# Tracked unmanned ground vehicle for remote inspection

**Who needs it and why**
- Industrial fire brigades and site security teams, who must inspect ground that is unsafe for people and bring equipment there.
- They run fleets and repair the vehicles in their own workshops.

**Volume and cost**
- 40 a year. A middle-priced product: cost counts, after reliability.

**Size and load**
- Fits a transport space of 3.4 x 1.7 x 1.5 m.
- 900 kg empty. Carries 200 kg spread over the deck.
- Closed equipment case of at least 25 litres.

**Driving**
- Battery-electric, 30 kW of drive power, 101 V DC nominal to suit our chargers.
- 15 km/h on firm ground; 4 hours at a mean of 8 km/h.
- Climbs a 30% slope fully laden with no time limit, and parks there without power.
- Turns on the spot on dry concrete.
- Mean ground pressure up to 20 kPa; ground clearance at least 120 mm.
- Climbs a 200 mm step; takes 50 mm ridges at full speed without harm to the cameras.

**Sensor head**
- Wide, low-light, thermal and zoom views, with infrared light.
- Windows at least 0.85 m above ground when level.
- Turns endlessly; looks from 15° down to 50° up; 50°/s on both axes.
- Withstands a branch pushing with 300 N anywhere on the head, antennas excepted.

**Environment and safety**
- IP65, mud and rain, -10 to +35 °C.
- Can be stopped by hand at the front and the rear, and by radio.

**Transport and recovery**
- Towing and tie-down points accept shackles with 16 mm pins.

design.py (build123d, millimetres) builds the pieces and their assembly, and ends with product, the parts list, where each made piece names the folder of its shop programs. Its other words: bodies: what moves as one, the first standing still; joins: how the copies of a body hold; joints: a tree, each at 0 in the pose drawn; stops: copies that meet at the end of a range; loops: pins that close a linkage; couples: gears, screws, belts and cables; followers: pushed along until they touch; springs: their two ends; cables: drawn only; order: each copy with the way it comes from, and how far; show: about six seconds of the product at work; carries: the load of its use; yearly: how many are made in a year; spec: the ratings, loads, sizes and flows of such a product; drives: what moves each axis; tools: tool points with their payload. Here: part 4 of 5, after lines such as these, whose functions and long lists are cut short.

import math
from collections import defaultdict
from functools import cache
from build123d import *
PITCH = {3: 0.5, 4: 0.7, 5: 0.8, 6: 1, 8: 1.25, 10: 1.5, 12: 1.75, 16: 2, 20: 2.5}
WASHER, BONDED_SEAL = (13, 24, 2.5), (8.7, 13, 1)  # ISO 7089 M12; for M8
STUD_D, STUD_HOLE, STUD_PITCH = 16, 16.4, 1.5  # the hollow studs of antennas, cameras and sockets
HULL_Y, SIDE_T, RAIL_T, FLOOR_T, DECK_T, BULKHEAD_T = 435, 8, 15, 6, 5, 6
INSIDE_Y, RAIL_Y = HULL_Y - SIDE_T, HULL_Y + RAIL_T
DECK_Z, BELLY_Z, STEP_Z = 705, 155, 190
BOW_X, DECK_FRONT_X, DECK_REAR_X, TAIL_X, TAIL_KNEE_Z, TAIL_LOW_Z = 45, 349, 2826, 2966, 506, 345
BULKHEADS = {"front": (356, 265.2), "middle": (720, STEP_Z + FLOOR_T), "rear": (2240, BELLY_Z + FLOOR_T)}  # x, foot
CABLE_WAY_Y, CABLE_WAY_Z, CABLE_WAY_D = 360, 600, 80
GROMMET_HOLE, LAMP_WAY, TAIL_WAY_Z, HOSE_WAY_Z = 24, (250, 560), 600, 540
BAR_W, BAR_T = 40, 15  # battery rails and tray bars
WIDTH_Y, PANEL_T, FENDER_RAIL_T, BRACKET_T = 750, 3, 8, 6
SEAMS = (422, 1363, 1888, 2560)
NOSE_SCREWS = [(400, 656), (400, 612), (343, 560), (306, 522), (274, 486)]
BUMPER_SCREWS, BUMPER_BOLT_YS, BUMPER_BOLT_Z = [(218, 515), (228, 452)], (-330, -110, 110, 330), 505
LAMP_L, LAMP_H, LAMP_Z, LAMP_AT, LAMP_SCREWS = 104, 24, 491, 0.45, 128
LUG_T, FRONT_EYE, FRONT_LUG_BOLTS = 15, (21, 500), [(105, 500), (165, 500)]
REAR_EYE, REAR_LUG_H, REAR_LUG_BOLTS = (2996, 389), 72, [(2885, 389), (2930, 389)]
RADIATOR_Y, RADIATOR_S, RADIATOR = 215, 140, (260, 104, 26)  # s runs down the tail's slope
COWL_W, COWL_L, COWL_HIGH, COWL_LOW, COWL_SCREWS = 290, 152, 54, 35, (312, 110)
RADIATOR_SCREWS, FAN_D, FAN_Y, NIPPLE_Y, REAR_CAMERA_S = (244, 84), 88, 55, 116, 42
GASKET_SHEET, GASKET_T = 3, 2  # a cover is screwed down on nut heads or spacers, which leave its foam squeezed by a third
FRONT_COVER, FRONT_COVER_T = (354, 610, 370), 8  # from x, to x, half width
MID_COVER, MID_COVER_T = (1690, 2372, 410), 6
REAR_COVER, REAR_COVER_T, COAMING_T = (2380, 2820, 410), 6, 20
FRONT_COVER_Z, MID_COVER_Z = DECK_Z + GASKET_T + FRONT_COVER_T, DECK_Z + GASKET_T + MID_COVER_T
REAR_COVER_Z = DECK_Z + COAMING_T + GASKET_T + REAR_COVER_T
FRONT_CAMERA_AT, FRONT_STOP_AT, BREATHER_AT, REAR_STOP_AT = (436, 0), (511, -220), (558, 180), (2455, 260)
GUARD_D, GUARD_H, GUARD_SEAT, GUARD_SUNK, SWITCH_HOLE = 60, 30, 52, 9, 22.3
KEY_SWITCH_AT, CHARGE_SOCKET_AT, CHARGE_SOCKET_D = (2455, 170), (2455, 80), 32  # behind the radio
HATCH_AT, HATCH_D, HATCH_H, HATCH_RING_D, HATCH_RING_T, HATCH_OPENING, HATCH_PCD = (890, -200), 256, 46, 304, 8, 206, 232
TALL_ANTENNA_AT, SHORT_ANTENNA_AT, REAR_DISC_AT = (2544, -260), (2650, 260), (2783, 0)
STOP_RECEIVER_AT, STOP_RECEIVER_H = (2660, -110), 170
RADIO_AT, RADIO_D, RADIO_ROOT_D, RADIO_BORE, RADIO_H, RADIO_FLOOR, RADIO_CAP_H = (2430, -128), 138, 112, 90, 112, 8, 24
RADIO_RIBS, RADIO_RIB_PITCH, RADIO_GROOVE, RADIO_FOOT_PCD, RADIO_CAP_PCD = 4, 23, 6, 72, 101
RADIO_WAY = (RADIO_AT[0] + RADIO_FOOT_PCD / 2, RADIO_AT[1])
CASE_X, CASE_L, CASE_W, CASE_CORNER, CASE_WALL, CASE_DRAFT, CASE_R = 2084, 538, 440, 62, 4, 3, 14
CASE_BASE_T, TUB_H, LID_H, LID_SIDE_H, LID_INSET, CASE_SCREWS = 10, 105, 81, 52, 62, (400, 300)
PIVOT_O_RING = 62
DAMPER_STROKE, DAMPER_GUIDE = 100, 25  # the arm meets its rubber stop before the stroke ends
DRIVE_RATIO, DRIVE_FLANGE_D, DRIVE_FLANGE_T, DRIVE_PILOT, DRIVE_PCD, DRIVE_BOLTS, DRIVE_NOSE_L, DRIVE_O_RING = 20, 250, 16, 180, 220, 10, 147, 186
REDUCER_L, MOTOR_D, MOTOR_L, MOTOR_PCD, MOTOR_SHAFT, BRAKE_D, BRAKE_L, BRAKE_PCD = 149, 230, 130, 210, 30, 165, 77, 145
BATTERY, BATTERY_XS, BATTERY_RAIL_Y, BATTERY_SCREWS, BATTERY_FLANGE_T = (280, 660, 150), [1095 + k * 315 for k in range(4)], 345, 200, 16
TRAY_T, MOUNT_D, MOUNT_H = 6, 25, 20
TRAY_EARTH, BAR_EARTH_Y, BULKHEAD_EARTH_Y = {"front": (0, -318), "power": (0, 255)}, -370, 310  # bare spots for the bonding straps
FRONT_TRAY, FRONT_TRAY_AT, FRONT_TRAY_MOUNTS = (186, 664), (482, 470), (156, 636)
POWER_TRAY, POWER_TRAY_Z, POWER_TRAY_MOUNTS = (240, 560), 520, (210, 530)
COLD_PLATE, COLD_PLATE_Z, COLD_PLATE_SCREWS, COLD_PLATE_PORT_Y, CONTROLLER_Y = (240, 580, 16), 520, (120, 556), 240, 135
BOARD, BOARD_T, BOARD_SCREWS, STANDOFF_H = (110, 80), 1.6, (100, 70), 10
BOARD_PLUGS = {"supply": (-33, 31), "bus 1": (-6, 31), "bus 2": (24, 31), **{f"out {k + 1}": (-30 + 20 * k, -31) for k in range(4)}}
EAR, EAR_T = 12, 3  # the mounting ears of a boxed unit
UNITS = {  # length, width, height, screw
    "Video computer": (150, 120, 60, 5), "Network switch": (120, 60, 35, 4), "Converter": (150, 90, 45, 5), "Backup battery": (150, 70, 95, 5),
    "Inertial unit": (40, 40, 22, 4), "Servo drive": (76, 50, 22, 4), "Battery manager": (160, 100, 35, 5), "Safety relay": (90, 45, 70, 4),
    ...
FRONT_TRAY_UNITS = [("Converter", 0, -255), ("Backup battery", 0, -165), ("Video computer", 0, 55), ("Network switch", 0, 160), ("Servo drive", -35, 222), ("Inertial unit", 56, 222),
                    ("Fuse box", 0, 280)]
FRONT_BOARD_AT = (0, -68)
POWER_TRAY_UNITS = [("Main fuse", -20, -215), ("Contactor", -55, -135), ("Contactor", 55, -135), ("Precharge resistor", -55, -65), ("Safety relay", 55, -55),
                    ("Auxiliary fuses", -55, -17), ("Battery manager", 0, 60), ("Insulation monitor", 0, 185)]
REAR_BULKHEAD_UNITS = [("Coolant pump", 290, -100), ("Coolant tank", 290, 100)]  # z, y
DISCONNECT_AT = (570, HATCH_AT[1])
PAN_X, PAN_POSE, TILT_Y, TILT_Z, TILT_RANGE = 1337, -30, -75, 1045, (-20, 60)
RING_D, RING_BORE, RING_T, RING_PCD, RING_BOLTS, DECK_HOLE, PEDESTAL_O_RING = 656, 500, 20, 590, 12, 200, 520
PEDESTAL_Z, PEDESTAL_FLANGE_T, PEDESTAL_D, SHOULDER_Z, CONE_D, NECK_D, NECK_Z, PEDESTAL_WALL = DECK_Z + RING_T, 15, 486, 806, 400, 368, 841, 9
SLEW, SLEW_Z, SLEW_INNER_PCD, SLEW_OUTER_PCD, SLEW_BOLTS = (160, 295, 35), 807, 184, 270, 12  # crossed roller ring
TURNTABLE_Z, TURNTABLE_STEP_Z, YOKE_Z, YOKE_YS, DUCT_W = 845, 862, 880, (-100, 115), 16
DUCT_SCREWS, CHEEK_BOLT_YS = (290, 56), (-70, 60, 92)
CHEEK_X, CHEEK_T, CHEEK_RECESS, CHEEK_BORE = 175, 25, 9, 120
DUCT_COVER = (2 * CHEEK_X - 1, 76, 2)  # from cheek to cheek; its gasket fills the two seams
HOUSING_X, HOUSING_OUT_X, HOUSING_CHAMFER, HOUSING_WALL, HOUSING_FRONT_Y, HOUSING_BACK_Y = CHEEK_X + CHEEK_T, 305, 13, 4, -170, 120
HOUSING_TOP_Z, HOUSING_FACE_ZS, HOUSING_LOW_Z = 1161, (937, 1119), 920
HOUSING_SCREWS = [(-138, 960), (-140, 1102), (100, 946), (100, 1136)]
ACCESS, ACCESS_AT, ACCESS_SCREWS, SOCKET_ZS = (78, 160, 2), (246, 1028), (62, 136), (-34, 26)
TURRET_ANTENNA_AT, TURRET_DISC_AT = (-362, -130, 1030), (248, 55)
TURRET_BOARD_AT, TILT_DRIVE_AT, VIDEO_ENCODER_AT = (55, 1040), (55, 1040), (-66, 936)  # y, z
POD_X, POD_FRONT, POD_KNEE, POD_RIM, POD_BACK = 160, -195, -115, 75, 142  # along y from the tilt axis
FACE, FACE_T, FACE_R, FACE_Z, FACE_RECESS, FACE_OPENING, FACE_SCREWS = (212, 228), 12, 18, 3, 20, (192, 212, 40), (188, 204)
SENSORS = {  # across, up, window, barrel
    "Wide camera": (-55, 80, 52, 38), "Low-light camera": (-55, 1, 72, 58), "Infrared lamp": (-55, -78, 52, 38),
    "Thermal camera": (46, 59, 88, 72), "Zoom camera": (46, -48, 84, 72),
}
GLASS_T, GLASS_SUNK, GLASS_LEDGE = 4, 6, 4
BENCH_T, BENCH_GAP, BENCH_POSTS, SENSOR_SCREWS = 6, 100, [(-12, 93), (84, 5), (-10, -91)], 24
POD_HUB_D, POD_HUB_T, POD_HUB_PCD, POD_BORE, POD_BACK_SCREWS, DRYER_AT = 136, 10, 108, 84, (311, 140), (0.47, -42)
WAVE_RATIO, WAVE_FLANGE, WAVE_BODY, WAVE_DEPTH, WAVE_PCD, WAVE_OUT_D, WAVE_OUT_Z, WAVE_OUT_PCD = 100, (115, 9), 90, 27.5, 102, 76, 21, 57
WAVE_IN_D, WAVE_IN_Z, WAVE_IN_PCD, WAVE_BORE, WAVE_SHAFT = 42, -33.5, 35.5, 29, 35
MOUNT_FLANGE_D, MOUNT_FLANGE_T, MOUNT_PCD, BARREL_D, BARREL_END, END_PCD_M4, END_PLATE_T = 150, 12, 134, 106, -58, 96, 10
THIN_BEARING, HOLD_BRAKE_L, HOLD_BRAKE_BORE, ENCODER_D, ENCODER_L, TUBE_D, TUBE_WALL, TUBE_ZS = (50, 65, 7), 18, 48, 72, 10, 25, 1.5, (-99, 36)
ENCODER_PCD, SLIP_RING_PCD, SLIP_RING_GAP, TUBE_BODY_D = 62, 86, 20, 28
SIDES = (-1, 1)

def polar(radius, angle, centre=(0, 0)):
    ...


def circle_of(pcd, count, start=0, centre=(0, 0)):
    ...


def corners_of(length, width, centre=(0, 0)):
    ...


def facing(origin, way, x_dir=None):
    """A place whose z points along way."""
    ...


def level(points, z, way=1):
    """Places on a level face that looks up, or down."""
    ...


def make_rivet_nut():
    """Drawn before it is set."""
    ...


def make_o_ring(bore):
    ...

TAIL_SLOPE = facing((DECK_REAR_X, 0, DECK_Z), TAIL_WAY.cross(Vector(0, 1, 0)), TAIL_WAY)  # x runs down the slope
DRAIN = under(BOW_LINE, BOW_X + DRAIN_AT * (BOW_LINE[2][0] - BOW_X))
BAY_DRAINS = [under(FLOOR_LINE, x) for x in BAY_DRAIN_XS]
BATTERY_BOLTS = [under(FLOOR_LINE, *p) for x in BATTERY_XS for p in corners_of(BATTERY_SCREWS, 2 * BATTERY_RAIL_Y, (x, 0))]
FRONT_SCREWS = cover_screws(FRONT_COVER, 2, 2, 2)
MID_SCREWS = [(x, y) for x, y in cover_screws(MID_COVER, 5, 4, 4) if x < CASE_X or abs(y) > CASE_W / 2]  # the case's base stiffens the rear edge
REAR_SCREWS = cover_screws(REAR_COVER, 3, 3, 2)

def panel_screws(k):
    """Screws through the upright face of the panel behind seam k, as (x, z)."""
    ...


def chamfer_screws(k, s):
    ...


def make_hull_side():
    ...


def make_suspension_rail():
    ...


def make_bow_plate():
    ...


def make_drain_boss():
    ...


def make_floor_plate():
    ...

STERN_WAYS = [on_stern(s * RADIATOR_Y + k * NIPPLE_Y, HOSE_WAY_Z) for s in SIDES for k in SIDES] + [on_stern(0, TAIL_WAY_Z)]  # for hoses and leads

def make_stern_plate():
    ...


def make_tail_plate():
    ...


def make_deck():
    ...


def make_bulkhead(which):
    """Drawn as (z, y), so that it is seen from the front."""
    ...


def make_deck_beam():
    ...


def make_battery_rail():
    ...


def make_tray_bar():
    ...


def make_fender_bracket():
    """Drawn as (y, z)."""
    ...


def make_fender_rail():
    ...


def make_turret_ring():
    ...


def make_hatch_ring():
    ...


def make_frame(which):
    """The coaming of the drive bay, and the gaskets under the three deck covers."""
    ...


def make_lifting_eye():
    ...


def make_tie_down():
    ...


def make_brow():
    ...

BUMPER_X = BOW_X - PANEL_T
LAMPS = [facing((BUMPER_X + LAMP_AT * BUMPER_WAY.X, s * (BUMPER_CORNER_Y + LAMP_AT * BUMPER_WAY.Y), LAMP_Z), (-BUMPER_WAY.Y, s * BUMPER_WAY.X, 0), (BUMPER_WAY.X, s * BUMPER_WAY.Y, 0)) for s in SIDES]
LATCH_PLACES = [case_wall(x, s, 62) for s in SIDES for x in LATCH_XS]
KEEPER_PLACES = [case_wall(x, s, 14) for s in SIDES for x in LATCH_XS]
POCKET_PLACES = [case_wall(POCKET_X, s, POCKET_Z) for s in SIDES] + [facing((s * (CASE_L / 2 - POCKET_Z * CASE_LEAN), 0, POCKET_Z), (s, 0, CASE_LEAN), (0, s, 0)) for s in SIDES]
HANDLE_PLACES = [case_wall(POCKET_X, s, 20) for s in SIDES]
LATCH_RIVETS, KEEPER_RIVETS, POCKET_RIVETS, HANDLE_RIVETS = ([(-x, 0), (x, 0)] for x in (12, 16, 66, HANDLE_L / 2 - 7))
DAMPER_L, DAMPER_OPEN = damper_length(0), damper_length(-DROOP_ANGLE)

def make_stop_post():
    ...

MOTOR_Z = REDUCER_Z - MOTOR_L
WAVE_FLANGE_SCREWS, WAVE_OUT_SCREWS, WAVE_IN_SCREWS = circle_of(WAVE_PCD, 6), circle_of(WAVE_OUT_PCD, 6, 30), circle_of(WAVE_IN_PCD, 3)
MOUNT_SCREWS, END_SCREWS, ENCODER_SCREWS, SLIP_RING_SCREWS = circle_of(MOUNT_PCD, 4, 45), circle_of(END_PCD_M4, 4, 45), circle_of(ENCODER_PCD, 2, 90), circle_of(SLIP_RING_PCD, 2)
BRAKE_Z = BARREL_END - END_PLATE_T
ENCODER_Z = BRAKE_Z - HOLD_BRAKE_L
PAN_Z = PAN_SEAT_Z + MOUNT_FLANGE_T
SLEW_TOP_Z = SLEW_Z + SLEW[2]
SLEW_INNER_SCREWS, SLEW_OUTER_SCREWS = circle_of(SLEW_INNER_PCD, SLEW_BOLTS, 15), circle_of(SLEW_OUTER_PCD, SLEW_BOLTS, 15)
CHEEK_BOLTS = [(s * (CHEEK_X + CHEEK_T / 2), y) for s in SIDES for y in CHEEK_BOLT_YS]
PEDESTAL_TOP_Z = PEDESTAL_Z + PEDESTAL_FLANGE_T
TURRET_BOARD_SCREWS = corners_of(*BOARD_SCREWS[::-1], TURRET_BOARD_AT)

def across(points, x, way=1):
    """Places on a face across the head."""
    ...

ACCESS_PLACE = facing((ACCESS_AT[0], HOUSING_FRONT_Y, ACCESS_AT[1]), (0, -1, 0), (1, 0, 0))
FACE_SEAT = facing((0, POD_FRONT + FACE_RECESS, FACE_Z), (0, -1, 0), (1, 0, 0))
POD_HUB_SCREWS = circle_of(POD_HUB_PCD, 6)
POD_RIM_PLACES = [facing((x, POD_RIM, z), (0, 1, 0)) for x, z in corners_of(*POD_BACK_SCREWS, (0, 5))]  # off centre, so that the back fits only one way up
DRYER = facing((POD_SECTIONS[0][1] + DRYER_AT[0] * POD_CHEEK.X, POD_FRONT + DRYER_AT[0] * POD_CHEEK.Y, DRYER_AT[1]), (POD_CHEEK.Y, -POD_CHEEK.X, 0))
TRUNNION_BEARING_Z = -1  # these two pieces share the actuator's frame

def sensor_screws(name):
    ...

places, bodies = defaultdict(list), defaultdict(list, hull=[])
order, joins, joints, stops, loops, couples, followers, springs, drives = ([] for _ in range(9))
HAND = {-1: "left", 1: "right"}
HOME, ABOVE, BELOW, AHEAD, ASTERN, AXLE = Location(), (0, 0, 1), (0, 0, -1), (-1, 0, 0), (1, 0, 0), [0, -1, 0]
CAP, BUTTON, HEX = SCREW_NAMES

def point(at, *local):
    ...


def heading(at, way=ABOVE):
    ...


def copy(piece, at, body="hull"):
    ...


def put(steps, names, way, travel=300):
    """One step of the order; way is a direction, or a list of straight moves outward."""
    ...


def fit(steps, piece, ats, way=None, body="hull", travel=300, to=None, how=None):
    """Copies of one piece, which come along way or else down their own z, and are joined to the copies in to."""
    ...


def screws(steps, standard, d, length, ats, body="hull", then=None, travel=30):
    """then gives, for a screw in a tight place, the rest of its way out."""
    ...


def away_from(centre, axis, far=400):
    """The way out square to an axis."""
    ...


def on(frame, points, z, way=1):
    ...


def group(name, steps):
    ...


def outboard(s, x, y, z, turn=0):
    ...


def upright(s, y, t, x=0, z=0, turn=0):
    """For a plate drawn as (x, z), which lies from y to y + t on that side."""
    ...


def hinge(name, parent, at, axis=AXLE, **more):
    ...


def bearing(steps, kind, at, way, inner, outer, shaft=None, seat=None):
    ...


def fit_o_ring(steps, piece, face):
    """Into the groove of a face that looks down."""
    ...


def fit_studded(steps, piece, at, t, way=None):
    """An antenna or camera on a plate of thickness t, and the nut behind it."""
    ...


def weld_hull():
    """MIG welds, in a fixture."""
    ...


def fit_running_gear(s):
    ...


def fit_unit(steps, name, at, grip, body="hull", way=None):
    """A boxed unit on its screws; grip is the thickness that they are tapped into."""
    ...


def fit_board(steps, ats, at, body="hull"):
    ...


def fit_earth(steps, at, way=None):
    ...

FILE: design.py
def fit_electrics():
    for which, (x, _) in BULKHEADS.items():
        ways = [facing((x + BULKHEAD_T, s * CABLE_WAY_Y, CABLE_WAY_Z), ASTERN) for s in SIDES]
        fit(order, "Lead grommet" if which == "front" else "Wide grommet", ways, travel=30, to=[f"{which.capitalize()} bulkhead-1"], how="glue")
    for piece, ats in (("Hose grommet", STERN_WAYS[:-1]), ("Grommet", STERN_WAYS[-1:])):  # the three leads in the last are potted; the resin is not drawn
        fit(order, piece, [at * Location((0, 0, -FLOOR_T), (180, 0, 0)) for at in ats], [[-49.4, 0, -7.8], [-100, 0, 0], [0, 0, 400]], to=["Stern plate-1"], how="glue")
    seat, opening_x = BELLY_Z + FLOOR_T + BAR_T, BATTERY_XS[-1] - 100
    for x in BATTERY_XS:
        at = Pos(x, 0, seat)
        fit(order, "Battery module", at, [[0, 0, 5], [opening_x - x, 0, 0], [0, 0, 700]] if x < opening_x else ABOVE, travel=700)
    fit(order, "Bonded seal", BATTERY_BOLTS + BAY_DRAINS, travel=60)
    screws(order, BUTTON, 8, 35, [at * Pos(0, 0, BONDED_SEAL[2]) for at in BATTERY_BOLTS])  # from below, where a key reaches them
    fit(order, "Screw plug", [at * Pos(0, 0, BONDED_SEAL[2]) for at in BAY_DRAINS], travel=60)
    rear = BULKHEADS["rear"][0]
    fit_earth(order, Pos(FRONT_TRAY_AT[0] - FRONT_TRAY_MOUNTS[0] / 2, BAR_EARTH_Y, FRONT_TRAY_AT[1] + BAR_T), [[0, 0, 20], [70, 100, 0], [0, 0, 400]])
    fit_earth(order, facing((rear, BULKHEAD_EARTH_Y, POWER_TRAY_Z), AHEAD, ABOVE), [[-40, 0, 0], [0, 0, 400]])
    trays = [("Front tray", Pos(FRONT_TRAY_AT[0], 0, FRONT_TRAY_AT[1] + BAR_T), FRONT_TRAY_MOUNTS, FRONT_TRAY_UNITS, ABOVE),
             ("Power tray", facing((rear, 0, POWER_TRAY_Z), AHEAD, ABOVE), POWER_TRAY_MOUNTS, POWER_TRAY_UNITS, [[-20, 0, 0], [0, 0, 450]])]
    for piece, frame, mounts, units, way in trays:
        fit(order, "Rubber mount", on(frame, corners_of(*mounts), 0), travel=30)
        steps, top = [], frame * Pos(0, 0, MOUNT_H + TRAY_T)
        fit(steps, piece, frame * Pos(0, 0, MOUNT_H))
        for name, x, y in units:
            fit_unit(steps, name, top * Pos(x, y, 0), TRAY_T)
        fit_earth(steps, top * Pos(*TRAY_EARTH[piece.split()[0].lower()], 0))
        if piece == "Front tray":
            fit_board(steps, on(top, corners_of(*BOARD_SCREWS, FRONT_BOARD_AT), 0), top * Pos(*FRONT_BOARD_AT, 0))
        put(order, group(piece.lower(), steps), way, 400)
        middle = top * Pos(0, 0, 130)
        screws(order, CAP, 6, 12, on(top, corners_of(*mounts), 0), then=lambda p: [heading(top, (0, 0, 112)), [0, round(-p.Y), 0], [round(middle.position.X - p.X) * (way == ABOVE), 0, 500]])
    behind = [[180, 0, 0], [0, 0, 600]]
    for name, z, y in REAR_BULKHEAD_UNITS:
        fit_unit(order, name, facing((rear + BULKHEAD_T, y, z), ASTERN, ABOVE), BULKHEAD_T, way=behind)
    plate, steps = facing((rear + BULKHEAD_T, 0, COLD_PLATE_Z), ASTERN, ABOVE), []
    fit(steps, "Cold plate", plate)
    for s in SIDES:
        fit_unit(steps, "Motor controller", plate * Pos(0, s * CONTROLLER_Y, COLD_PLATE[2]), 9)
    put(order, group("controllers", steps), behind)
    screws(order, CAP, 6, 22, on(plate, corners_of(*COLD_PLATE_SCREWS), COLD_PLATE[2]))
    middle = BULKHEADS["middle"][0] + BULKHEAD_T
    # It is for work on the traction rail, so it lies under the screwed hatch; in use the key switch and the stop buttons switch off.
    fit_unit(order, "Service disconnect", facing((middle, DISCONNECT_AT[1], DISCONNECT_AT[0]), ASTERN, ABOVE), BULKHEAD_T, way=[[HATCH_AT[0] - middle - 50, 0, 0], [0, 0, 350]])


def build_actuator(name, at, fixed):
    rotor, up, down, steps = f"{name} rotor", heading(at), heading(at, BELOW), []
    gear = put(steps, [copy("Wave reducer housing", at, fixed), copy("Wave reducer output", at, name), copy("Wave reducer input", at, rotor)], up)
    shaft = fit(steps, "Rotor shaft", at, down, rotor)
    screws(steps, CAP, 3, 10, on(at, [(x, y) for x, y in WAVE_IN_SCREWS], WAVE_IN_Z - 6, -1), rotor)
    housing = fit(steps, "Motor housing", at, down, fixed)
    screws(steps, CAP, 4, 16, on(at, WAVE_FLANGE_SCREWS, WAVE_FLANGE[1]), fixed)
    motor = fit(steps, "Torque motor stator", at, down, fixed, to=housing, how="glue") + fit(steps, "Torque motor rotor", at, down, rotor, to=shaft, how="glue")
    bearing(steps, "Thin bearing", at * Pos(0, 0, BARREL_END - 2 - THIN_BEARING[2]), down, rotor, fixed, shaft=shaft[0])
    fit(steps, "Motor end plate", at, down, fixed)
    brake = put(steps, [copy("Holding brake body", at, fixed), copy("Holding brake disc", at, rotor)], down)
    joins.append([brake[1], shaft[0], "glue"])
    screws(steps, CAP, 4, 35, on(at, END_SCREWS, ENCODER_Z, -1), fixed)
    hinge(rotor, fixed, point(at), up)
    couples.append({"follows": rotor, "drive": name, "ratio": -WAVE_RATIO, "between": [gear[2], gear[1]], "unit": True})
    drives.append({"joint": name, "by": motor, "rated": 67, "peak": 157, "speed": 60, "brake": True})
    return group(f"{name} actuator", steps)


def fit_encoder(steps, name, at, fixed, driven):
    tube = fit(steps, "Cable tube", at, heading(at, BELOW), name, to=driven, how="glue")
    pair = put(steps, [copy("Encoder reader", at, fixed), copy("Encoder ring", at, name)], heading(at, BELOW))
    joins.append([pair[1], tube[0], "glue"])
    screws(steps, CAP, 3, 16, on(at, ENCODER_SCREWS, ENCODER_Z - ENCODER_L, -1), fixed)
    return tube


TURRET = Location((PAN_X, 0, 0), (0, 0, PAN_POSE))
POD = TURRET * Pos(0, TILT_Y, TILT_Z)
PAN_FRAME = TURRET * Pos(0, 0, PAN_Z)
TILT_FRAMES = {s: TURRET * across([(TILT_Y, TILT_Z)], s * (HOUSING_X - CHEEK_RECESS), -s)[0] for s in SIDES}


def build_optics():
    seat, steps = POD * FACE_SEAT, []
    bench = seat * Pos(0, 0, -BENCH_GAP)
    plate = fit(steps, "Faceplate", seat, body="tilt")
    for name, (x, y, _, _) in SENSORS.items():
        fit(steps, f"{name} window", seat * Pos(x, y, FACE_T - GLASS_SUNK), body="tilt", to=plate, how="glue")
    fit(steps, "Bench post", on(seat, BENCH_POSTS, 0, -1), body="tilt")
    back = []
    fit(back, "Optical bench", bench * Pos(0, 0, -BENCH_T), body="tilt")
    for name, (x, y, _, _) in SENSORS.items():
        fit(back, name, bench * Pos(x, y, 0), body="tilt")
        screws(back, CAP, 4, 12, on(bench, sensor_screws(name), -BENCH_T, -1), "tilt")
    put(steps, group("optical bench", back), heading(seat, BELOW))
    screws(steps, CAP, 4, 12, on(bench, BENCH_POSTS, -BENCH_T, -1), "tilt")
    return group("optics", steps)


def build_side_housing(s):
    steps, access = [], TURRET * Pos((s - 1) * ACCESS_AT[0], 0, 0) * ACCESS_PLACE
    housing = fit(steps, "Drive side housing" if s > 0 else "Cable side housing", TURRET, body="pan")
    fit(steps, "Cover insert", on(access, corners_of(*ACCESS_SCREWS), 0), body="pan", travel=20, to=housing, how="press")  # knurled and melted in
    fit(steps, "Antenna insert", TURRET * (Pos(*TURRET_DISC_AT, HOUSING_TOP_Z) if s > 0 else Pos(*TURRET_ANTENNA_AT)), body="pan", travel=30, to=housing, how="glue")
    fit(steps, "Socket cover" if s > 0 else "Access cover", access, body="pan")
    screws(steps, BUTTON, 4, 8, on(access, corners_of(*ACCESS_SCREWS), ACCESS[2]), "pan")
    if s > 0:
        fit(steps, "Service socket", on(access, [(0, z) for z in SOCKET_ZS], ACCESS[2]), body="pan")
        fit(steps, "Socket nut", on(access, [(0, z) for z in SOCKET_ZS], 0, -1), body="pan", travel=30)
        fit(steps, "Disc antenna", TURRET * Pos(*TURRET_DISC_AT, HOUSING_TOP_Z), body="pan")
    return group(f"{HAND[s]} side housing", steps)


def fit_turret():
    yoke, pod, steps = [], [], []
    table = fit(yoke, "Turntable", TURRET, body="pan")
    for s in SIDES:
        cheek = fit(yoke, "Drive cheek" if s > 0 else "Cable cheek", TURRET, body="pan")
        fit(yoke, "Tilt seal", [TURRET * at for at in across([(TILT_Y, TILT_Z)], s * CHEEK_X, -s)], body="pan", travel=30, to=cheek, how="glue")
    screws(yoke, CAP, 8, 35, on(TURRET, CHEEK_BOLTS, TURNTABLE_STEP_Z, -1), "pan")
    fit(pod, "Pod", POD, body="tilt")
    hub_frames = {s: POD * across([(0, 0)], s * POD_X, s)[0] for s in SIDES}
    for at in hub_frames.values():
        hub = fit(pod, "Pod hub", at, body="tilt")
        screws(pod, CAP, 5, 14, on(at, POD_HUB_SCREWS, POD_HUB_T - 5.5), "tilt")
    fit(pod, "Dryer cartridge", POD * DRYER, body="tilt")

    pedestal = fit(steps, "Pedestal", TURRET)
    put(steps, build_actuator("pan", PAN_FRAME, "hull"), ABOVE)
    screws(steps, CAP, 6, 25, on(PAN_FRAME, MOUNT_SCREWS, 0))
    put(steps, [copy("Slewing ring outer", TURRET * Pos(0, 0, SLEW_Z)), copy("Slewing ring inner", TURRET * Pos(0, 0, SLEW_Z), "pan")], ABOVE)
    screws(steps, CAP, 10, 40, on(TURRET, SLEW_OUTER_SCREWS, SLEW_TOP_Z - 10.8))
    fit(steps, "Pan seal", TURRET * Pos(0, 0, NECK_Z), to=pedestal, how="glue")
    put(steps, group("yoke", yoke), ABOVE)
    screws(steps, CAP, 10, 40, on(TURRET, SLEW_INNER_SCREWS, YOKE_Z - 18), "pan")
    screws(steps, CAP, 4, 25, on(TURRET, WAVE_OUT_SCREWS, YOKE_Z - 22), "pan")
    tube = fit_encoder(steps, "pan", PAN_FRAME, "hull", table)
    fit(steps, "Slip ring spacer", on(PAN_FRAME, SLIP_RING_SCREWS, ENCODER_Z, -1))
    slip_ring = put(steps, [copy("Slip ring stator", PAN_FRAME), copy("Slip ring rotor", PAN_FRAME, "pan")], BELOW)
    joins.append([slip_ring[1], tube[0], "glue"])
    screws(steps, CAP, 4, 10, on(PAN_FRAME, SLIP_RING_SCREWS, ENCODER_Z - SLIP_RING_GAP - 3, -1))
    fit(steps, "Duct cover", TURRET * Pos(0, 0, YOKE_Z), [[0, 0, 10], heading(TURRET, (0, 300, 0))], "pan")
    screws(steps, BUTTON, 4, 8, on(TURRET, corners_of(*DUCT_SCREWS), YOKE_Z + DUCT_COVER[2]), "pan")

    put(steps, group("pod", pod), ABOVE, 400)
    right, left = TILT_FRAMES[1], TILT_FRAMES[-1]
    put(steps, build_actuator("tilt", right, "pan"), heading(right, BELOW))
    trunnion = fit(steps, "Trunnion", left, heading(left, BELOW), "tilt")
    for s in SIDES:
        screws(steps, CAP, 4, 20, on(hub_frames[s], WAVE_OUT_SCREWS, -5, -1), "tilt")
    bearing(steps, "Thin bearing", left * Pos(0, 0, TRUNNION_BEARING_Z - THIN_BEARING[2]), heading(left, BELOW), "tilt", "pan", shaft=trunnion[0])
    fit(steps, "Bearing plate", left, heading(left, BELOW), "pan")
    for at in (right, left):
        screws(steps, CAP, 6, 25, on(at, MOUNT_SCREWS, -MOUNT_FLANGE_T, -1), "pan")
    fit_encoder(steps, "tilt", right, "pan", hub)
    put(steps, build_optics(), heading(POD * FACE_SEAT))
    screws(steps, BUTTON, 4, 16, on(POD * FACE_SEAT, corners_of(*FACE_SCREWS), FACE_T - 4), "tilt")
    fit(steps, "Pod back", POD, heading(POD, (0, 1, 0)), "tilt")
    screws(steps, BUTTON, 4, 10, [POD * at * Pos(0, 0, 4) for at in POD_RIM_PLACES], "tilt")
    fit_unit(steps, "Servo drive", TURRET * across([TILT_DRIVE_AT], HOUSING_X)[0], 7, "pan")
    fit_board(steps, [TURRET * at for at in across(TURRET_BOARD_SCREWS, -HOUSING_X, -1)], TURRET * across([TURRET_BOARD_AT], -HOUSING_X, -1)[0], "pan")
    fit_unit(steps, "Video encoder", TURRET * facing((-HOUSING_X, *VIDEO_ENCODER_AT), AHEAD, (0, 1, 0)), 7, "pan")
    for s in SIDES:
        put(steps, build_side_housing(s), heading(TURRET, (s, 0, 0)))
        screws(steps, CAP, 5, 20, [TURRET * at for at in across(HOUSING_SCREWS, s * (HOUSING_X + 10), s)], "pan", travel=200)
    fit(steps, "Turret antenna", TURRET * Pos(*TURRET_ANTENNA_AT), body="pan")
    fit_o_ring(steps, "Pedestal O-ring", TURRET * Pos(0, 0, PEDESTAL_Z))
    put(order, group("turret", steps), ABOVE, 400)
    screws(order, BUTTON, 10, 30, on(TURRET, circle_of(RING_PCD, RING_BOLTS, 180 / RING_BOLTS), PEDESTAL_TOP_Z - 4), then=away_from(TURRET.position, ABOVE, 150))
    hinge("pan", "hull", point(PAN_FRAME), list(ABOVE))
    hinge("tilt", "pan", point(POD), heading(POD, AHEAD), range=list(TILT_RANGE))


def fit_stop_button(steps, name, at, cover):
    fit(steps, "Stop guard", at, to=cover, how="weld")
    seat = at * Pos(0, 0, -GUARD_SUNK)
    put(steps, [copy("Stop button body", seat), copy("Stop button head", seat, name)], ABOVE)
    fit(steps, "Switch nut", on(seat, [(0, 0)], -3, -1))
    joints.append({"name": name, "type": "slide", "on": "hull", "moves": name, "at": point(seat), "axis": list(BELOW), "range": [0, 5], "holds_by": [f"Stop button {part}-{len(places['Stop guard'])}" for part in ("body", "head")]})


def fit_key_switch(steps, at):
    unit = put(steps, [copy("Key switch head", at), copy("Key switch lock", at, "key switch")], ABOVE)
    fit(steps, "Switch nut", on(at, [(0, 0)], -REAR_COVER_T, -1))
    fit(steps, "Key switch contacts", at, BELOW, to=unit[:1], how="clamp")
    hinge("key switch", "hull", point(at), list(ABOVE), range=[-90, 0], holds_by=unit)


def fit_case():
    rim = MID_COVER_Z + CASE_BASE_T + TUB_H
    frames = {"tub": Location((CASE_X, 0, rim), (180, 0, 0)), "lid": Pos(CASE_X, 0, rim + GASKET_T)}

    def riveted(steps, piece, half, ats, rivets):
        names = fit(steps, piece, [frames[half] * at for at in ats], travel=60)
        fit(steps, "Rivet", [frames[half] * at * Pos(*p, 2) for at in ats for p in rivets], travel=30)
        return names

    steps, lid = [], []
    tub = fit(steps, "Case tub", frames["tub"], ABOVE)
    riveted(steps, "Case pocket", "tub", POCKET_PLACES, POCKET_RIVETS)
    put(order, group("case tub", steps), ABOVE)
    fit(order, "Case washer", level(corners_of(*CASE_SCREWS, (CASE_X, 0)), rim - TUB_H + CASE_WALL))
    screws(order, CAP, 6, 14, level(corners_of(*CASE_SCREWS, (CASE_X, 0)), rim - TUB_H + CASE_WALL + 1.6))
    fit(order, "Case seal", Pos(CASE_X, 0, rim), to=tub, how="glue")
    fit(lid, "Case lid", frames["lid"])
    keepers = riveted(lid, "Latch keeper", "lid", KEEPER_PLACES, KEEPER_RIVETS)
    riveted(lid, "Case handle", "lid", HANDLE_PLACES, HANDLE_RIVETS)
    put(order, group("case lid", lid), ABOVE)
    latches = riveted(order, "Latch", "tub", LATCH_PLACES, LATCH_RIVETS)
    joins.extend([latch, keeper, "clamp"] for latch, keeper in zip(latches, keepers[2:] + keepers[:2]))

def close_deck():
    steps = []
    cover = fit(steps, "Front cover", Pos(0, 0, FRONT_COVER_Z - FRONT_COVER_T))
    fit_stop_button(steps, "front stop button", Pos(*FRONT_STOP_AT, FRONT_COVER_Z), cover)
    fit_studded(steps, "Driving camera", Pos(*FRONT_CAMERA_AT, FRONT_COVER_Z), FRONT_COVER_T)
    fit(steps, "Breather", Pos(*BREATHER_AT, FRONT_COVER_Z))
    fit(order, "Front gasket", Pos(0, 0, DECK_Z))
    put(order, group("front cover", steps), ABOVE)
    screws(order, BUTTON, 6, 25, level(FRONT_SCREWS, FRONT_COVER_Z))
    hatch = Pos(*HATCH_AT, DECK_Z + HATCH_RING_T)
    fit(order, "Hatch gasket", hatch)
    fit(order, "Gasket spacer", on(hatch, circle_of(HATCH_PCD, 4, 45), 0), travel=60)
    fit(order, "Hatch", hatch * Pos(0, 0, GASKET_T))
    screws(order, CAP, 6, 30, on(hatch, circle_of(HATCH_PCD, 4, 45), GASKET_T + 21))
    steps = []
    fit(steps, "Case base", Pos(CASE_X, 0, MID_COVER_Z), to=fit(steps, "Middle cover", Pos(0, 0, MID_COVER_Z - MID_COVER_T)), how="weld")
    fit(order, "Middle gasket", Pos(0, 0, DECK_Z))
    put(order, group("middle cover", steps), ABOVE)
    screws(order, CAP, 6, 22, level(MID_SCREWS, MID_COVER_Z))
    steps, radio = [], Pos(*RADIO_AT, REAR_COVER_Z)
    cover = fit(steps, "Rear cover", Pos(0, 0, REAR_COVER_Z - REAR_COVER_T))
    fit_stop_button(steps, "rear stop button", Pos(*REAR_STOP_AT, REAR_COVER_Z), cover)
    fit(steps, "Small grommet", level([RADIO_WAY], REAR_COVER_Z - REAR_COVER_T, -1), travel=30, to=cover, how="glue")
    fit_key_switch(steps, Pos(*KEY_SWITCH_AT, REAR_COVER_Z))
    fit(steps, "Charge socket", Pos(*CHARGE_SOCKET_AT, REAR_COVER_Z))
    fit(steps, "Charge socket nut", level([CHARGE_SOCKET_AT], REAR_COVER_Z - REAR_COVER_T, -1))
    for piece, at in (("Tall antenna", TALL_ANTENNA_AT), ("Short antenna", SHORT_ANTENNA_AT), ("Disc antenna", REAR_DISC_AT), ("Stop receiver", STOP_RECEIVER_AT)):
        fit_studded(steps, piece, Pos(*at, REAR_COVER_Z), REAR_COVER_T)
    fit(order, "Rear gasket", Pos(0, 0, DECK_Z + COAMING_T))
    fit(order, "Gasket spacer", level(REAR_SCREWS, DECK_Z + COAMING_T), travel=60)
    put(order, group("rear cover", steps), ABOVE)
    screws(order, BUTTON, 6, 20, level(REAR_SCREWS, REAR_COVER_Z))
    fit(order, "Radio housing", radio)
    screws(order, CAP, 6, 14, on(radio, circle_of(RADIO_FOOT_PCD, 4, 45), RADIO_FLOOR))
    fit(order, "Radio", radio * Pos(0, 0, RADIO_FLOOR))
    screws(order, CAP, 4, 10, on(radio, circle_of(60, 2, 90), RADIO_FLOOR + EAR_T))
    fit(order, "Radio cap", radio * Pos(0, 0, RADIO_H))
    screws(order, CAP, 5, 16, on(radio, circle_of(RADIO_CAP_PCD, 3), RADIO_H + 8))


def fit_skin():
    fit_studded(order, "Driving camera", TAIL_SLOPE * Location((REAR_CAMERA_S, 0, 0), (0, 0, 180)), DECK_T, [heading(TAIL_SLOPE, (0, 0, -12)), [90, 0, -450]])
    for s in SIDES:
        fit(order, "Grommet", outboard(s, LAMP_WAY[0], HULL_Y, LAMP_WAY[1]), travel=60, to=[f"Hull side-{SIDES.index(s) + 1}"], how="glue")
        for piece, bolts, way in (("Front lug", FRONT_LUG_BOLTS, AHEAD), ("Rear lug", REAR_LUG_BOLTS, ASTERN)):
            fit(order, piece, upright(s, HULL_Y, LUG_T), way)
            screws(order, HEX, 16, 45, [outboard(s, x, HULL_Y + LUG_T, z) for x, z in bolts])
            fit(order, "Lock nut M16", [facing((x, s * INSIDE_Y, z), (0, -s, 0)) for x, z in bolts], travel=40)
    steps = []
    fit(steps, "Bumper", HOME)
    for at in LAMPS:
        put(steps, [copy("Lamp body", at), copy("Lamp lens", at)], heading(at))
        ends = [(s * LAMP_SCREWS / 2, 0) for s in SIDES]
        screws(steps, BUTTON, 4, 12, on(at, ends, 3))
        fit(steps, "Lock nut M4", on(at, ends, -PANEL_T, -1), travel=40)
    put(order, group("bumper", steps), AHEAD, 400)
    screws(order, BUTTON, 8, 20, [facing((BUMPER_X, y, BUMPER_BOLT_Z), AHEAD) for y in BUMPER_BOLT_YS])
    fit(order, "Lock nut M8", [facing((BOW_X + FLOOR_T, y, BUMPER_BOLT_Z), ASTERN) for y in BUMPER_BOLT_YS], travel=30)
    fit(order, "Drain plug", DRAIN, travel=100)
    fit(order, "Nose cover", HOME, travel=400)
    for s in SIDES:
        for k, piece in enumerate(("Front side panel", "Middle side panel", "Rear side panel")):
            fit(order, piece, HOME if s > 0 else Location((SEAMS[k] + SEAMS[k + 1], 0, 0), (0, 0, 180)), (0, s, 0))
        fit(order, f"{HAND[s].capitalize()} tail panel", HOME, (0.2, s, 0.3))
        screws(order, BUTTON, 6, 10, [outboard(s, x, WIDTH_Y, z) for x, z in [p for k in range(len(SEAMS)) for p in panel_screws(k)] + NOSE_SCREWS + BUMPER_SCREWS])
        screws(order, BUTTON, 5, 8, [at for k in range(len(SEAMS)) for at in chamfer_screws(k, s)])
        name, middle = f"{HAND[s]} shackle", HULL_Y + LUG_T / 2
        fit(order, "Shackle", upright(s, middle, 0, *FRONT_EYE), AHEAD, name)
        screws(order, HEX, 16, 65, [outboard(s, FRONT_EYE[0], middle + 20, FRONT_EYE[1])], name)
        fit(order, "Lock nut M16", facing((FRONT_EYE[0], s * (middle - 20), FRONT_EYE[1]), (0, -s, 0)), body=name, travel=40)
        hinge(name, "hull", [FRONT_EYE[0], s * middle, FRONT_EYE[1]], slack=True)
        radiator = TAIL_SLOPE * Pos(RADIATOR_S, s * RADIATOR_Y, 0)
        fit(order, "Radiator", radiator)
        screws(order, CAP, 5, 8, on(radiator, corners_of(*RADIATOR_SCREWS[::-1]), 3))
        fit(order, "Radiator cowl", radiator)
        screws(order, BUTTON, 5, 10, on(radiator, corners_of(*COWL_SCREWS[::-1]), 4))


# Screws in tapped holes are set with medium thread locker, which also seals those that pass into the hull; it is not drawn
# Pod back, faceplate, pod hubs, side housings, access and duct covers and the radio's foot and cap lie on a formed-in-place gasket; it is not drawn
# The pan reducer's flange is shimmed to the height of the slewing ring; the shim is not drawn
weld_hull()
for side in SIDES:
    fit_running_gear(side)
fit_electrics()
fit_turret()
close_deck()
fit_case()
fit_skin()


# ======================================================================== Cables and hoses
# Traction rail, 101 V, 300 A: four modules in series > service disconnect > 400 A fuse > two contactors (precharge across one) > both controllers; 95 mm2, orange.
# It floats against the hull; the insulation monitor watches it, and green straps bond both trays to the hull across their rubber mounts.
# Auxiliary fuses: 20 A from ahead of the contactors to the converter; 63 A from behind them to the charging socket.
# 24 V rail, 40 A: converter and backup battery > fuse box, whose main relay the key switch closes > hull board, computer, switch, pan drive, slip ring and brake feed.
# Each grey bus cable carries 24 V and CAN, and ends at the unit that it feeds; the motor controllers take only CAN from theirs.
# Brake feed, 24 V, 4.2 A: its own fuse > safety relay > yellow cable to the brake supply of both controllers.
# Track motors: three orange phases of 50 mm2 and an encoder cable each, from their controllers (600 A peak); the parking brakes hang on the controllers' brake outputs.
# Pan and tilt motors with their Hall sensors, brakes and encoders: one cable each from their servo drives (30 A peak); tilt is fed through the slip ring.
# Stop buttons and stop receiver: each breaks the safety relay's two channels; the receiver lies in series with the rear button, whose cable also brings its 24 V.
# The safety relay holds the contactor coils, the brake feed and a yellow two-channel torque-off cable > pan drive > slip ring > tilt drive.
# Cell sensors, the precharge relay and the charging socket's pilot contact, which bars driving: one cable each from the battery manager.
# Hull board outputs: left lamp, right lamp, pump, radiator fans. Turret board outputs: infrared lamp, video encoder, two spare.
# Video: four cameras > video encoder > slip ring > switch > computer and radio. Driving cameras and radio: Ethernet with power, from the switch.
# Coolant: tank > pump > cold plate > right motor > left motor > left radiator > right radiator > tank.
# Cable ties, hose clips and plugs are not drawn
cables = []
KEEP, END = None, ...  # a corner keeps this coordinate from the corner before, or takes it from the cable's end


def cable(d, colour, start, corners, end, frame=HOME, body="hull", beyond=None):
    """A cable between two terminals, round corners in frame. What lies inside the pod moves with the body beyond."""
    first, last = ((frame.inverse() * at).position for at in (start, end))
    line = [first]
    for corner in corners:
        line.append(Vector(*[k if c is KEEP else e if c is END else c for c, k, e in zip(corner, line[-1], last)]))
    line.append(last)
    ways = [(b - a).normalized() for a, b in zip(line, line[1:])]
    marks = [(first, ways[0])]
    for corner, a, b in zip(line[1:], ways, ways[1:]):
        back = 3.4 * d * math.tan(math.radians(a.get_angle(b) / 2))
        marks += [(corner - a * back, a), (corner + b * back, b)]
    cables.append({"d": d, "finish": f"{colour} rubber", "through": [[beyond if beyond and abs(p.X) < POD_X else body, point(frame, *p), heading(frame, way)] for p, way in marks + [(last, ways[-1])]]})


def at_piece(piece, x=0, y=0, z=0, k=0):
    return places[piece][k] * Pos(x, y, z)


def plug(unit, x=0, y=0, k=0):
    return at_piece(unit, x, y, UNITS[unit][2] + 8, k)


def pole(unit, s, k=0):
    return plug(unit, s * UNITS[unit][0] / 4, 0, k)


def board_plug(name, k=0, x=0):
    return at_piece("Control board", BOARD_PLUGS[name][0] + x, BOARD_PLUGS[name][1], BOARD_T, k)


def lane(s, across, up, x):
    """The corner where a cable joins its lane through the bulkheads."""
    return x, s * CABLE_WAY_Y + across, CABLE_WAY_Z + up


def up_to(z):
    return KEEP, KEEP, z


def along(x):
    return x, KEEP, KEEP


def hop(d, colour, a, b, z):
    cable(d, colour, a, [up_to(z), (END, END, KEEP)], b)


def forward(d, colour, a, b, x):
    cable(d, colour, a, [along(x), (KEEP, END, END)], b)


def wire_traction():
    def cell(k, s):
        return at_piece("Battery module", s * 80, -280, BATTERY[2] + 14, k)

    def phase(s, n):
        return plug("Motor controller", 0, -s * 40 * n, (1 - s) // 2)

    for k in range(len(BATTERY_XS) - 1):
        cable(18, "orange", cell(k, 1), [up_to(405), along(END)], cell(k + 1, -1))
    cable(18, "orange", cell(0, -1), [up_to(END), (900, END, END)], pole("Service disconnect", -1))
    cable(18, "orange", pole("Service disconnect", 1), [along(1100), (1300, END, END)], pole("Main fuse", 1))
    cable(18, "orange", pole("Main fuse", -1), [along(2065), (KEEP, END, END)], pole("Contactor", 1, 1))
    cable(18, "orange", cell(3, 1), [up_to(400), (1990, -235, 410), (2000, END, END)], pole("Contactor", -1))
    for k, end, n, across, reach in ((0, 1, -2, 14, 2065), (1, -1, -1, -14, 2035)):
        cable(18, "orange", pole("Contactor", end, k), [along(reach), lane(-1, across, -20, KEEP), along(2420 - 20 * n), (KEEP, END, END)], phase(-1, n))
        cable(14, "orange", phase(-1, n), [along(2400), (KEEP, END, KEEP)], phase(1, n))
    for s in SIDES:
        for n in range(3):
            cable(14, "orange", phase(s, n), [along(2400), (END, END, KEEP)], at_piece("Drive motor case", -MOTOR_D / 2 - 9, -45 * s, MOTOR_Z + MOTOR_L / 2 + 30 * (n - 1), (s + 1) // 2))
    for d, s, x, reach in ((6, 1, -18, 2100), (9, -1, 6, 2090)):
        forward(d, "orange", pole("Contactor", s, 1), plug("Auxiliary fuses", x), reach)
    for s, live, switched in ((-1, pole("Contactor", -1), pole("Contactor", 1)), (1, plug("Auxiliary fuses", -6), plug("Auxiliary fuses", 18))):
        forward(5, "orange", pole("Precharge resistor", s), pole("Contactor", -s, 1), 2105 + 8 * s)
        cable(6, "orange", live, [along(2090), lane(-1, 10 * s, 26, 1990), along(620), (END, END, KEEP)], plug("Converter", 36 + 6 * s))
        cable(9, "orange", switched, [along(2080), lane(-1, 6 * s - 16, 2, KEEP), along(2380), (END, END, KEEP)], at_piece("Charge socket", 7 * s, 0, -30))
        forward(4, "orange", plug("Insulation monitor", 15 * s), live, 2095)
    bar, bulkhead, front, power = (at_piece("Earth lug", 15, 0, 5, k) for k in range(4))
    hop(4, "green", bar, front, 560)
    forward(4, "green", bulkhead, power, 2170)
    forward(3, "green", plug("Insulation monitor", 24), power, 2150)


def wire_controls():
    def astern(d, colour, a, s, across, up, corners, b, rise=640):
        """From the front tray through the middle bulkhead."""
        cable(d, colour, a, [up_to(rise), lane(s, across, up, 640), *corners], b)

    for s, colour in zip(SIDES, ("black", "red")):
        hop(6, colour, plug("Converter", 15 * s - 5), pole("Backup battery", s), 642)
    hop(10, "black", plug("Converter", -36), plug("Fuse box", -28), 660)
    hop(7, "black", plug("Fuse box", -18), board_plug("supply"), 645)
    hop(6, "black", plug("Fuse box", -9), plug("Video computer", -35), 620)
    hop(5, "black", plug("Fuse box", 0), plug("Network switch", 0), 596)
    hop(7, "black", plug("Fuse box", 9), plug("Servo drive", -13, 4), 600)
    astern(4, "yellow", plug("Fuse box", 30), 1, -12, 24, [along(2380), (END, END, KEEP)], at_piece("Key switch contacts", 0, 0, -45))
    hop(5, "blue", plug("Video computer", -10), plug("Network switch", -10), 605)
    hop(7, "grey", board_plug("bus 1"), plug("Servo drive", -18), 625)
    hop(5, "grey", plug("Servo drive", 19), plug("Inertial unit", -6), 565)
    hop(5, "grey", plug("Inertial unit", 6), plug("Video computer", 35), 615)
    hop(4, "blue", plug("Network switch", -30), at_piece("Driving camera", 0, 0, -16), 630)
    astern(7, "grey", board_plug("bus 2"), 1, -26, 0, [along(1950), (2060, END, END)], plug("Battery manager", 40))
    forward(5, "grey", plug("Battery manager", 28), plug("Safety relay", 22), 2110)
    forward(5, "grey", plug("Battery manager", 0), plug("Insulation monitor"), 2140)
    for k in range(len(BATTERY_XS)):
        cable(5, "grey", plug("Battery manager", -12 - 10 * k), [along(2120), (END, END, KEEP) if k == 3 else (2040, END, KEEP), *[along(END)] * (k < 3)], at_piece("Battery module", 0, 280, BATTERY[2] + 14, k))
    for k in (0, 1):
        forward(4, "yellow", plug("Safety relay", -22 + 10 * k), at_piece("Contactor", 0, 22, UNITS["Contactor"][2], k), 2116)
    cable(5, "yellow", plug("Safety relay", 0), [along(2100), lane(-1, -24, 12, 2000), along(620), (END, END, 625)], at_piece("Stop button body", 0, 0, -47))
    cable(5, "yellow", plug("Safety relay", 10), [along(2080), lane(1, 0, 28, KEEP), along(2380), (END, END, KEEP)], at_piece("Stop button body", 0, 0, -47, 1))
    hop(4, "yellow", at_piece("Stop button body", 6, 0, -47, 1), at_piece("Stop receiver", 0, 0, -16), 655)
    astern(5, "black", plug("Fuse box", -4.5, 5), 1, 24, -4, [along(1880), (1930, 330, 580), (2040, END, END)], plug("Safety relay", 16, -4.5), 630)
    cable(5, "yellow", plug("Safety relay", 5, 4.5), [along(2060), lane(1, 24, -4, KEEP), along(2400), (KEEP, END, END)], plug("Motor controller", 69, -24))
    forward(5, "yellow", plug("Motor controller", 69, 24), plug("Motor controller", 69, -24, 1), 2395)
    astern(4, "yellow", plug("Servo drive", 14, -4), 1, 0, -26, [along(1900), (2020, END, END)], plug("Safety relay", -6, 4.5), 580)
    cable(3, "grey", plug("Battery manager", -6, -4), [along(2150), (KEEP, -25, 505), (KEEP, END, END)], at_piece("Precharge resistor", 0, 10, UNITS["Precharge resistor"][2]))
    cable(3, "grey", plug("Battery manager", 8, 4), [along(2130), lane(1, -12, -24, KEEP), along(2430), (END, END, KEEP)], at_piece("Charge socket", 0, 10, -30))
    cable(7, "grey", plug("Battery manager", 16), [along(2100), lane(1, -26, 12, KEEP), along(2385), (KEEP, END, END)], plug("Motor controller", 65, -36))
    forward(7, "grey", plug("Motor controller", 65, 36), plug("Motor controller", 65, -36, 1), 2375)
    for s in SIDES:
        k = (s + 1) // 2
        cable(6, "black", plug("Motor controller", 65, -12 * s, 1 - k), [along(2460), (KEEP, END, END)], at_piece("Drive motor case", -MOTOR_D / 2 - 24, 0, MOTOR_Z + MOTOR_L / 2, k))
        cable(5, "black", plug("Motor controller", 65, 12 * s, 1 - k), [along(2560), (END, END, KEEP)], at_piece("Parking brake body", 0, -s * BRAKE_D / 2, MOTOR_Z - BRAKE_L / 2, k))
        cable(4, "black", board_plug(f"out {k + 1}"), [up_to(668 + 4 * s), lane(s, 0, 0, 400), along(300), (LAMP_WAY[0], s * 390, LAMP_WAY[1]), (KEEP, s * 560, KEEP), point(LAMPS[k], 0, 0, -60)], LAMPS[k] * Pos(0, 0, -30))
    astern(5, "black", board_plug("out 3"), -1, 24, 12, [along(2370), (KEEP, END, END)], at_piece("Coolant pump", 0, 24, UNITS["Coolant pump"][2]), 680)
    way = STERN_WAYS[-1]
    for s, start, ends in ((-1, board_plug("out 4", x=-1), 0), (1, board_plug("out 4", x=1), 1)):
        fan = places["Radiator"][ends] * Pos(0, -s * FAN_Y, -22)
        astern(4, "black", start, s, 0, 16, [along(2600), point(way, 3 * s, -2, -60), point(way, 3 * s, -2, 22), point(fan, 0, 0, -20)], fan, 686)
    camera = at_piece("Driving camera", 0, 0, -16, 1)
    astern(3, "blue", plug("Network switch", 30), 1, 12, 16, [along(2600), point(way, 0, 3, -60), point(way, 0, 3, 16), point(camera, 0, 0, -10)], camera)
    hole = RADIO_WAY[0]
    astern(4, "blue", plug("Network switch", 20), 1, 24, 12, [along(2340), (hole, END, 650), up_to(END)], at_piece("Radio", 19, 0, 70))
    for s, piece in zip(SIDES, ("Tall antenna", "Short antenna")):
        cable(3, "black", at_piece("Radio", 19, 4.2 * s, 45), [along(hole), up_to(668), (END, END, KEEP)], at_piece(piece, 0, 0, -16))
    astern(3, "grey", plug("Video computer", 15), 1, 12, 26, [along(2600), (END, END, 660)], at_piece("Disc antenna", 0, 0, -16, 1), 650)

    # Pan: up through the deck to the motor, brake, encoder and the slip ring's stator
    for n, (d, r, angle, z) in enumerate(((5.5, 39.8, 90, BARREL_END + 26), (4, BARREL_D / 2, 110, BRAKE_Z - 9), (4, ENCODER_D / 2, 68, ENCODER_Z - 5))):
        elbow = point(PAN_FRAME, *polar(82, angle), z)
        astern(d, "black", plug("Servo drive", 9 * n - 8), 1, 12 * n - 12, -14, [along(1200), (*elbow[:2], 620), elbow], PAN_FRAME * Pos(*polar(r, angle), z), 590)
    for n, d, colour, start in ((-1, 9, "black", plug("Fuse box", 20)), (0, 5, "blue", plug("Network switch", 10)), (1, 4, "grey", plug("Inertial unit"))):
        astern(d, colour, start, 1, 12 * n, 2, [along(1200), (END, END, KEEP)], PAN_FRAME * Pos(0, 10 * n, ENCODER_Z - SLIP_RING_GAP - 52), 625)
    cable(3, "yellow", plug("Servo drive", 5, 5), [up_to(572), (540, 250, KEEP), lane(1, 24, -16, 640), along(1200), (END, END, KEEP)], PAN_FRAME * Pos(12, 0, ENCODER_Z - SLIP_RING_GAP - 52))


def wire_turret():
    def inside(d, colour, a, corners, b, beyond=None):
        cable(d, colour, a, corners, b, TURRET, "pan", beyond)

    def from_slip_ring(d, colour, s, y, corners, b):
        inside(d, colour, TURRET * Pos(3.5 * s, y, PAN_Z + ENCODER_Z), [up_to(YOKE_Z - 6), along(s * (CHEEK_X + 14)), up_to(YOKE_Z + 45), *corners], b)

    from_slip_ring(5, "grey", 1, -3, [along(262), (KEEP, END, END)], plug("Servo drive", -19, 0, 1))
    from_slip_ring(3, "yellow", 1, 1.7, [along(242), (KEEP, 30, 1026), (KEEP, END, END)], plug("Servo drive", -14.5, 0, 1))
    from_slip_ring(5, "black", -1, -4.2, [along(-250), (KEEP, END, END)], board_plug("supply", 1))
    from_slip_ring(3, "grey", -1, 0, [along(-236), (KEEP, END, END)], board_plug("bus 1", 1))
    from_slip_ring(4, "blue", -1, 3.7, [along(-256), (KEEP, END, END)], plug("Video encoder", 20))
    inside(4, "black", board_plug("out 2", 1), [along(-262), (KEEP, END, END)], plug("Video encoder", 14))
    for n, (d, r, angle, z) in enumerate(((5.5, 39.8, 90, BARREL_END + 26), (4, BARREL_D / 2, 90, BRAKE_Z - 9), (4, ENCODER_D / 2, 55, ENCODER_Z - 5))):
        end, elbow = (TILT_FRAMES[1] * Pos(*polar(radius, angle), z) for radius in (r, 74))
        corners = [[along(268), (KEEP, 10, END), (END, 0, END)], [along(END), (KEEP, 20, END)], [along(282), point(TURRET.inverse() * elbow)]][n]
        inside(d, "black", plug("Servo drive", 9 * n, 0, 1), corners, end)
    for n, (name, (x, z, _, _)) in enumerate(SENSORS.items()):
        dy, dz = polar(6, 72 * n)
        start = board_plug("out 1", 1) if name == "Infrared lamp" else plug("Video encoder", 5 * n - 12)
        inside(4, "black", start, [along(-248 - 5 * n), (KEEP, TILT_Y + dy, TILT_Z + dz), along(-110), (END, TILT_Y - 25, END)], at_piece(name), "tilt")
    x, y, z = TURRET_ANTENNA_AT
    inside(3, "black", at_piece("Turret antenna", 0, 0, -16), [up_to(z - 27), along(-275), (KEEP, END, END)], plug("Video encoder", -19))
    from_slip_ring(3, "grey", 1, 5.5, [along(240), (280, 100, 1060), (END, END, 1110)], at_piece("Disc antenna", 0, 0, -16))
    for k in (0, 1):
        inside(3, "grey", at_piece("Service socket", 0, 0, -16, k), [(KEEP, -140, KEEP), (KEEP, -120, 975), (KEEP, 10, KEEP), (250, END, END)], plug("Servo drive", -10, 4 * k - 2, 1))


def plumb_coolant():
    def port(s, k):
        """One of the two coolant ports on top of a motor."""
        x, up = polar(MOTOR_D / 2, 90 - 22 * k)
        return at_piece("Drive motor case", x, -s * up, MOTOR_Z + MOTOR_L / 2, (s + 1) // 2)

    def nipple(n):
        """A radiator's nipple, and the hose's corners from there to the inside of the stern."""
        at = places["Radiator"][n // 2] * Pos(0, SIDES[n % 2] * NIPPLE_Y, -14)
        return at, [point(STERN_WAYS[n], 0, 0, 16), point(STERN_WAYS[n], 0, 0, -70)]

    def cold_plate(s):
        return at_piece("Cold plate", -COLD_PLATE[0] / 2 - 20, -s * COLD_PLATE_PORT_Y, COLD_PLATE[2] / 2)

    forward(12, "black", pole("Coolant tank", -1), pole("Coolant pump", -1), 2400)
    cable(12, "black", pole("Coolant pump", 1), [along(2400), (KEEP, END, 300), along(END)], cold_plate(-1))
    cable(12, "black", cold_plate(1), [up_to(300), (2420, 300, KEEP), (2480, KEEP, 520), (END, END, KEEP)], port(1, 0))
    cable(12, "black", port(1, 1), [(2720, KEEP, 500), (KEEP, END, KEEP)], port(-1, 1))
    cable(12, "black", nipple(0)[0], [*nipple(0)[1], (END, END, 520)], port(-1, 0))
    cable(12, "black", nipple(1)[0], nipple(1)[1] + nipple(2)[1][::-1], nipple(2)[0])
    cable(12, "black", nipple(3)[0], [*nipple(3)[1], (2600, 330, 600), (2460, 20, 440), (2420, END, END)], pole("Coolant tank", 1))


wire_traction()
wire_controls()
wire_turret()
plumb_coolant()

# ======================================================================== Materials, finishes and bought units
PLATE, BAR, CAST, STEEL = "aluminium 5052-H32", "aluminium 6061-T6", "aluminium A356", "structural steel S355"
AXLE_STEEL = "alloy steel 42CrMo4"  # bought quenched and tempered
FOAM = "foam"  # closed-cell EPDM
OLIVE, TURRET_PAINT, HULL_PAINT, WHEEL_PAINT, DARK, BLACK = (f"#{colour} paint" for colour in ("515645", "33362b", "26281f", "343434", "262626", "1b1b1b"))
CASE_COLOUR = "#434836 plastic"
DAMPER = f"coil-over damper, {DAMPER_OPEN:.0f} open, {DAMPER_STROKE} stroke, bushed eyes 20"
REDUCER = "two-stage planetary reducer 20 to 1, 1200 N m peak, oil bath, hollow output 45"
MOTOR = "axial-flux motor 15 kW 27 N m, 65 N m peak, wound for 101 V, liquid cooled, with rotor position encoder"
PARKING_BRAKE = "spring-applied brake 60 N m, 24 V 50 W, bore 30, 165 x 77, flange"
WAVE_REDUCER = "strain wave reducer, hollow unit 25, 100 to 1, 67 N m, bore 29"
TORQUE_MOTOR = "frameless torque motor 85 x 13, bore 51, 1.4 N m, 4.5 N m peak, 24 V, Hall sensors"
HOLDING_BRAKE = "hollow-shaft spring-applied brake 2 N m, 24 V, bore 48"
SLEWING_RING = "bolted crossed roller bearing 160 x 295 x 35, static 173 kN"
ENCODER = "absolute ring encoder 72, bore 25, 19 bit"
SLIP_RING = "slip ring capsule, 2 x 30 A, 4 x 2 A, CAN and Ethernet"
DRIVE_BEARING = "tapered roller bearing 32210, cup and cone, 50 x 90 x 24.75"
IDLER_BEARING = "cylindrical roller bearing NUP206 C3, 30 x 62 x 16, static 36.5 kN"
STOP_BUTTON = "sealed emergency stop switch, 22 hole, mushroom head 40, twist to release, 2 NC"
KEY_SWITCH = "sealed key switch, 22 hole, 2 positions, key out in both"


def made(material, finish, **more):
    return {"material": material, "finish": finish, **more}


def bought(name, grams, material, finish, **more):
    return {"bought": name, "grams": grams, "material": material, "finish": finish, **more}


def thread(d, start, end, male=False, pitch=None):
    return {"male": male, "d": d, "pitch": pitch or PITCH[d], "from": list(start), "to": list(end)}


def threads(d, points, z0, z1):
    return [thread(d, (x, y, z0), (x, y, z1)) for x, y in points]


def spacer(d, length, grams):
    return bought(f"hexagon standoff M{d} x {length}, male and female", grams, "steel", "zinc steel", threads=[thread(d, (0, 0, 0), (0, 0, -d - 1), True), thread(d, (0, 0, length), (0, 0, length - 2 * d - 1))])


def studded(name, grams, finish):
    return bought(name, grams, "aluminium", finish, threads=[thread(STUD_D, (0, 0, 0), (0, 0, -16), True, STUD_PITCH)])


def sensor(name, grams):
    return bought(name, grams, "aluminium", "black paint", threads=threads(4, circle_of(SENSOR_SCREWS, 2), 0, 8))


def with_folders(pieces):
    return {name: entry if "bought" in entry else {"folder": name.lower().replace(" ", "_").replace("-", "_"), **entry} for name, entry in pieces.items()}


if __name__ == "__main__":
    assembly = Compound(children=[
        *[at * make_floor_plate() for at in places["Floor plate"]],  # Floor plate
        *[at * make_bow_plate() for at in places["Bow plate"]],  # Bow plate
        *[at * make_drain_boss() for at in places["Drain boss"]],  # Drain boss
        *[at * make_stern_plate() for at in places["Stern plate"]],  # Stern plate
        *[at * make_battery_rail() for at in places["Battery rail"]],  # Battery rail
        *[at * make_hull_side() for at in places["Hull side"]],  # Hull side
        *[at * make_bulkhead("front") for at in places["Front bulkhead"]],  # Front bulkhead
        *[at * make_bulkhead("middle") for at in places["Middle bulkhead"]],  # Middle bulkhead
        *[at * make_bulkhead("rear") for at in places["Rear bulkhead"]],  # Rear bulkhead
        *[at * make_tray_bar() for at in places["Tray bar"]],  # Tray bar
        *[at * make_deck_beam() for at in places["Deck beam"]],  # Deck beam
        *[at * make_brow() for at in places["Brow"]],  # Brow
        *[at * make_suspension_rail() for at in places["Suspension rail"]],  # Suspension rail
        *[at * make_tie_down() for at in places["Tie-down"]],  # Tie-down
        *[at * make_fender_bracket() for at in places["Fender bracket"]],  # Fender bracket
        *[at * make_fender_rail() for at in places["Fender rail"]],  # Fender rail
        *[at * make_deck() for at in places["Deck"]],  # Deck
        *[at * make_tail_plate() for at in places["Tail plate"]],  # Tail plate
        *[at * make_lifting_eye() for at in places["Lifting eye"]],  # Lifting eye
        *[at * make_turret_ring() for at in places["Turret ring"]],  # Turret ring
        *[at * make_hatch_ring() for at in places["Hatch ring"]],  # Hatch ring
        *[at * make_frame("coaming") for at in places["Coaming"]],  # Coaming
        *[at * make_stop_post() for at in places["Stop post"]],  # Stop post
        *[at * make_rivet_nut() for at in places["Rivet nut"]],  # Rivet nut
        *[at * make_o_ring(PIVOT_O_RING) for at in places["Housing O-ring"]],  # Housing O-ring
        *[at * make_o_ring(DRIVE_O_RING) for at in places["Drive O-ring"]],  # Drive O-ring
